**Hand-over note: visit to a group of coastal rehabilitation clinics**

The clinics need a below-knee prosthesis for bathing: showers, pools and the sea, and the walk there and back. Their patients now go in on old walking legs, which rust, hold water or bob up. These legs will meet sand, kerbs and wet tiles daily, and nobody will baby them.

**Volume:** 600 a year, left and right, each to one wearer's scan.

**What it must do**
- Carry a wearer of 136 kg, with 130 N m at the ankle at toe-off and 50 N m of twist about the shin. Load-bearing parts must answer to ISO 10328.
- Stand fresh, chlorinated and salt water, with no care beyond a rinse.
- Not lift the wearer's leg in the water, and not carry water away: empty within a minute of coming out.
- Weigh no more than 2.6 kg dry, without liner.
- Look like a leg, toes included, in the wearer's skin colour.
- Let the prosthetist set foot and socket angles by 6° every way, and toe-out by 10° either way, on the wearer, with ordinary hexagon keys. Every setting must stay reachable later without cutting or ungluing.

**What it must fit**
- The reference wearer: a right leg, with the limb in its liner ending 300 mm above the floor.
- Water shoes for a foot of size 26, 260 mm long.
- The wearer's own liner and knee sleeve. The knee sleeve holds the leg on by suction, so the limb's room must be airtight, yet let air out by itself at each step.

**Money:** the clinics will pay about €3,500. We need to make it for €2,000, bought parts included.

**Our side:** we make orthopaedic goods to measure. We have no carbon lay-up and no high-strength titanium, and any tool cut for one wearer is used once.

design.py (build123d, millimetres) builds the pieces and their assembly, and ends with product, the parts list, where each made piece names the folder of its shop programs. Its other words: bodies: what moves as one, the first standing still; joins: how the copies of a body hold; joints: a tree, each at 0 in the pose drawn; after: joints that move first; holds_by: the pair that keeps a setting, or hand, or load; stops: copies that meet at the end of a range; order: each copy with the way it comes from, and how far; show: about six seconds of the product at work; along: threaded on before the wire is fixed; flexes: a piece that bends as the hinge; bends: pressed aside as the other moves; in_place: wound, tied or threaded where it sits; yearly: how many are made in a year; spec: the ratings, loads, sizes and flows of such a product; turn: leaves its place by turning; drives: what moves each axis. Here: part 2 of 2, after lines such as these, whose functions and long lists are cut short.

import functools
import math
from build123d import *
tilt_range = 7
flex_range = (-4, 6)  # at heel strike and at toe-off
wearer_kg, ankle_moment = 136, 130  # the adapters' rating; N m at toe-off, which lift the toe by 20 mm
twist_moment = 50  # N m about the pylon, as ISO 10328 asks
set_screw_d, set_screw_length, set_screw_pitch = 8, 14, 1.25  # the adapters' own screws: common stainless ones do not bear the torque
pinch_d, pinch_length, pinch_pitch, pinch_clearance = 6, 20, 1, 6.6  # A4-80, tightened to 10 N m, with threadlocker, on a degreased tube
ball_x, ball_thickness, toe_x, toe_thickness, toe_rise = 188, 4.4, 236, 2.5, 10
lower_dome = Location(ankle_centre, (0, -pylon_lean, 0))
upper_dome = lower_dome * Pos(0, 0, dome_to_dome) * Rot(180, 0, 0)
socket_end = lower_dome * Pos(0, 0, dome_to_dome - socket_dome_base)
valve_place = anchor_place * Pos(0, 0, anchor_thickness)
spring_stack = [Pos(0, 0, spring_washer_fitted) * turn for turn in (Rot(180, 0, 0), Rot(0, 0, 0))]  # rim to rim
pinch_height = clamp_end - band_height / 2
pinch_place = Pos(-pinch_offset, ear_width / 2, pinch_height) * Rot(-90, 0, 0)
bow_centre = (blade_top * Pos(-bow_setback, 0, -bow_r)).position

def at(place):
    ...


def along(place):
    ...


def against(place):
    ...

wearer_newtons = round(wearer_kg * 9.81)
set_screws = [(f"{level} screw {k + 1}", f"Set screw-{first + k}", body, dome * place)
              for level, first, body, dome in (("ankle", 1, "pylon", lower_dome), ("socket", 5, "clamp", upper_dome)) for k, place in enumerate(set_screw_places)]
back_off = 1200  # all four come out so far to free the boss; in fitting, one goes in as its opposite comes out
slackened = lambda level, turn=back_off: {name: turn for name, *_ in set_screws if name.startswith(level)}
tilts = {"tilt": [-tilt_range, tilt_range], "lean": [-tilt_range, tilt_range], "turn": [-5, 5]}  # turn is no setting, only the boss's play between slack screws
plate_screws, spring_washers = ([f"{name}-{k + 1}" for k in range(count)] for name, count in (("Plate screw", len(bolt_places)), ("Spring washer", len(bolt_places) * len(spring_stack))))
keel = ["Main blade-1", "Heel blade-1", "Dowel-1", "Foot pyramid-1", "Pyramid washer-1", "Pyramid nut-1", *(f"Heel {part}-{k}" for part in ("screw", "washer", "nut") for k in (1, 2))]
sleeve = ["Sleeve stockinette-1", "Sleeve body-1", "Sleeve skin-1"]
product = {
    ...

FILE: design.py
    "joins": [
        ["Pyramid nut-1", "Foot pyramid-1", "glue"],  # threadlocker
        ["Pylon-1", "Lower receiver-1", "glue"],
        ["End pad-1", "Socket-1", "glue"],
        ["Sleeve body-1", "Socket-1", "press"],  # the stretched top grips all round; it slides off to reach the upper screws
        ["Sleeve body-1", "Sleeve stockinette-1", "overmould"],
        ["Sleeve skin-1", "Sleeve body-1", "overmould"],
    ],
    "joints": [
        # The blade bends all along its length
        {"name": "foot flex", "type": "hinge", "on": "foot", "moves": "ankle", "at": list(bow_centre), "axis": [0, 1, 0], "range": list(flex_range), "flexes": "Main blade-1"},
        {"name": "foot tilt", "type": "ball", "on": "ankle", "moves": "pylon", "at": at(lower_dome), "axis": along(lower_dome), "range": tilts,
         "after": slackened("ankle"), "holds_by": ["Set screw-1", "Foot pyramid-1"]},
        {"name": "toe-out", "type": "hinge", "on": "pylon", "moves": "clamp", "at": at(upper_dome * Pos(0, 0, pinch_height)), "axis": along(lower_dome),
         "after": {"pinch screw": 360}, "holds_by": ["Tube clamp-1", "Pylon-1"]},
        {"name": "socket tilt", "type": "ball", "on": "clamp", "moves": "socket", "at": at(upper_dome), "axis": along(lower_dome), "range": tilts,
         "after": slackened("socket"), "holds_by": ["Set screw-5", "Socket pyramid-1"]},
        {"name": "pinch screw", "type": "screw", "on": "clamp", "moves": "pinch screw", "at": at(upper_dome * pinch_place), "axis": along(upper_dome * pinch_place),
         "pitch": pinch_pitch, "range": [0, 360]},
        *({"name": name, "type": "screw", "on": body, "moves": name, "at": at(place), "axis": along(place), "pitch": set_screw_pitch, "range": [0, back_off]}
          for name, copy, body, place in set_screws),
    ],
    "drives": [],  # nothing is driven: the leg has no motor, cable or board
    "stops": [{"joint": f"{joint}.{way}", "at": end, "between": pair} for way in ("tilt", "lean") for end in (-tilt_range, tilt_range)
              for joint, pair in (("foot tilt", ["Foot pyramid-1", "Lower receiver-1"]), ("socket tilt", ["Socket pyramid-1", "Tube clamp-1"]))],
    # The soft sleeve gives way where a tilted socket presses it against the pylon; its cuff follows the foot, and rides over it when that is turned far
    "bends": [[layer, part] for layer in sleeve for part in ("Pylon-1", "Lower receiver-1", "Tube clamp-1", "Foot shell-1", "Main blade-1")],
    "order": [
        {"group": "keel", "steps": [{"put": keel}, {"put": ["Foot sock-1"], "along": "Main blade-1"}]},
        {"group": "shank", "steps": [
            {"put": ["Socket-1"]},
            {"group": "nut plate", "steps": [{"put": ["Anchor-1"]}, {"put": ["Anchor O-ring-1"], "from": against(socket_end), "travel": 10}]},
            {"put": ["@nut plate"], "from": along(socket_end), "travel": 280},
            {"put": ["Socket pyramid-1"], "from": against(socket_end), "travel": 20},
            *({"put": spring_washers[k :: len(spring_stack)], "from": against(socket_end), "travel": 30} for k in range(len(spring_stack))),  # those on the plate first
            {"put": plate_screws, "from": against(socket_end), "travel": 50},
            {"put": ["Valve-1"], "from": along(valve_place), "travel": 280},
            {"put": ["End pad-1"], "from": along(socket_end), "travel": 280},
            {"put": ["Tube clamp-1"], "from": against(socket_end), "travel": 25},
            *({"put": [copy], "from": along(place), "travel": 20} for name, copy, body, place in set_screws[4:]),
            {"group": "tube adapter", "steps": [{"put": ["Lower receiver-1"]}, {"put": ["Pylon-1"], "from": along(lower_dome), "travel": 45}]},
            {"put": ["@tube adapter"], "from": against(lower_dome), "travel": 45},
            {"put": ["Pinch washer-1"], "from": along(upper_dome * pinch_place), "travel": 20},
            {"put": ["Pinch screw-1"], "from": along(upper_dome * pinch_place), "travel": 30},
            {"group": "sleeve", "steps": [{"put": sleeve[:1]}, *({"put": [layer], "in_place": "poured"} for layer in sleeve[1:])]},  # cured on the mandrel
            {"put": ["@sleeve"], "from": against(lower_dome), "travel": 470},  # then its vent is slit
        ]},
        {"put": ["Foot shell-1"]},
        {"put": ["@keel"], "turn": {"at": [toe_x, 0, 12], "axis": [0, 1, 0], "angle": 14}, "path": [[-130, 0, 45], [0, 0, 60]]},
        {"put": ["@shank"], "from": along(lower_dome), "travel": 30},
        *({"put": [copy], "from": along(place), "travel": 14} for name, copy, body, place in set_screws[:4]),  # the cuff is turned up for these, and rolled down after them
    ],
    "show": [
        {"move": {"foot flex": -2}, "seconds": 0.5},
        {"move": {"foot flex": 4}, "seconds": 0.8},
        {"move": {"foot flex": 0}, "seconds": 0.5},
        {"move": slackened("ankle"), "seconds": 0.5},
        {"move": {"foot tilt.lean": 6}, "seconds": 0.6},
        {"move": {"foot tilt.lean": -5, "foot tilt.tilt": 2}, "seconds": 0.8},
        {"move": {"foot tilt.lean": 0, "foot tilt.tilt": 0}, "seconds": 0.5},
        {"move": {**slackened("ankle", 0), **slackened("socket"), "pinch screw": 360}, "seconds": 0.5},
        {"move": {"socket tilt.lean": 1.5}, "seconds": 0.5},
        {"move": {"socket tilt.lean": -1.5}, "seconds": 0.6},
        {"move": {"socket tilt.lean": 0, "toe-out": 7}, "seconds": 0.6},
        {"move": {"toe-out": 0}, "seconds": 0.5},
        {"move": {**slackened("socket", 0), "pinch screw": 0}, "seconds": 0.5},
    ],
    # Unworn it stands only upright on a level floor; in use the wearer's limb holds it
    "spec": {
        "grams": 2200,
        "size": [281, None, 522],
        "loads": [
            {"on": "Socket-1", "newtons": wearer_newtons, "way": [0, 0, -1], "at": at(valve_place)},
            {"joint": "foot flex", "newton_metres": ankle_moment},
            {"joint": "toe-out", "newton_metres": twist_moment},
        ],
    },
}
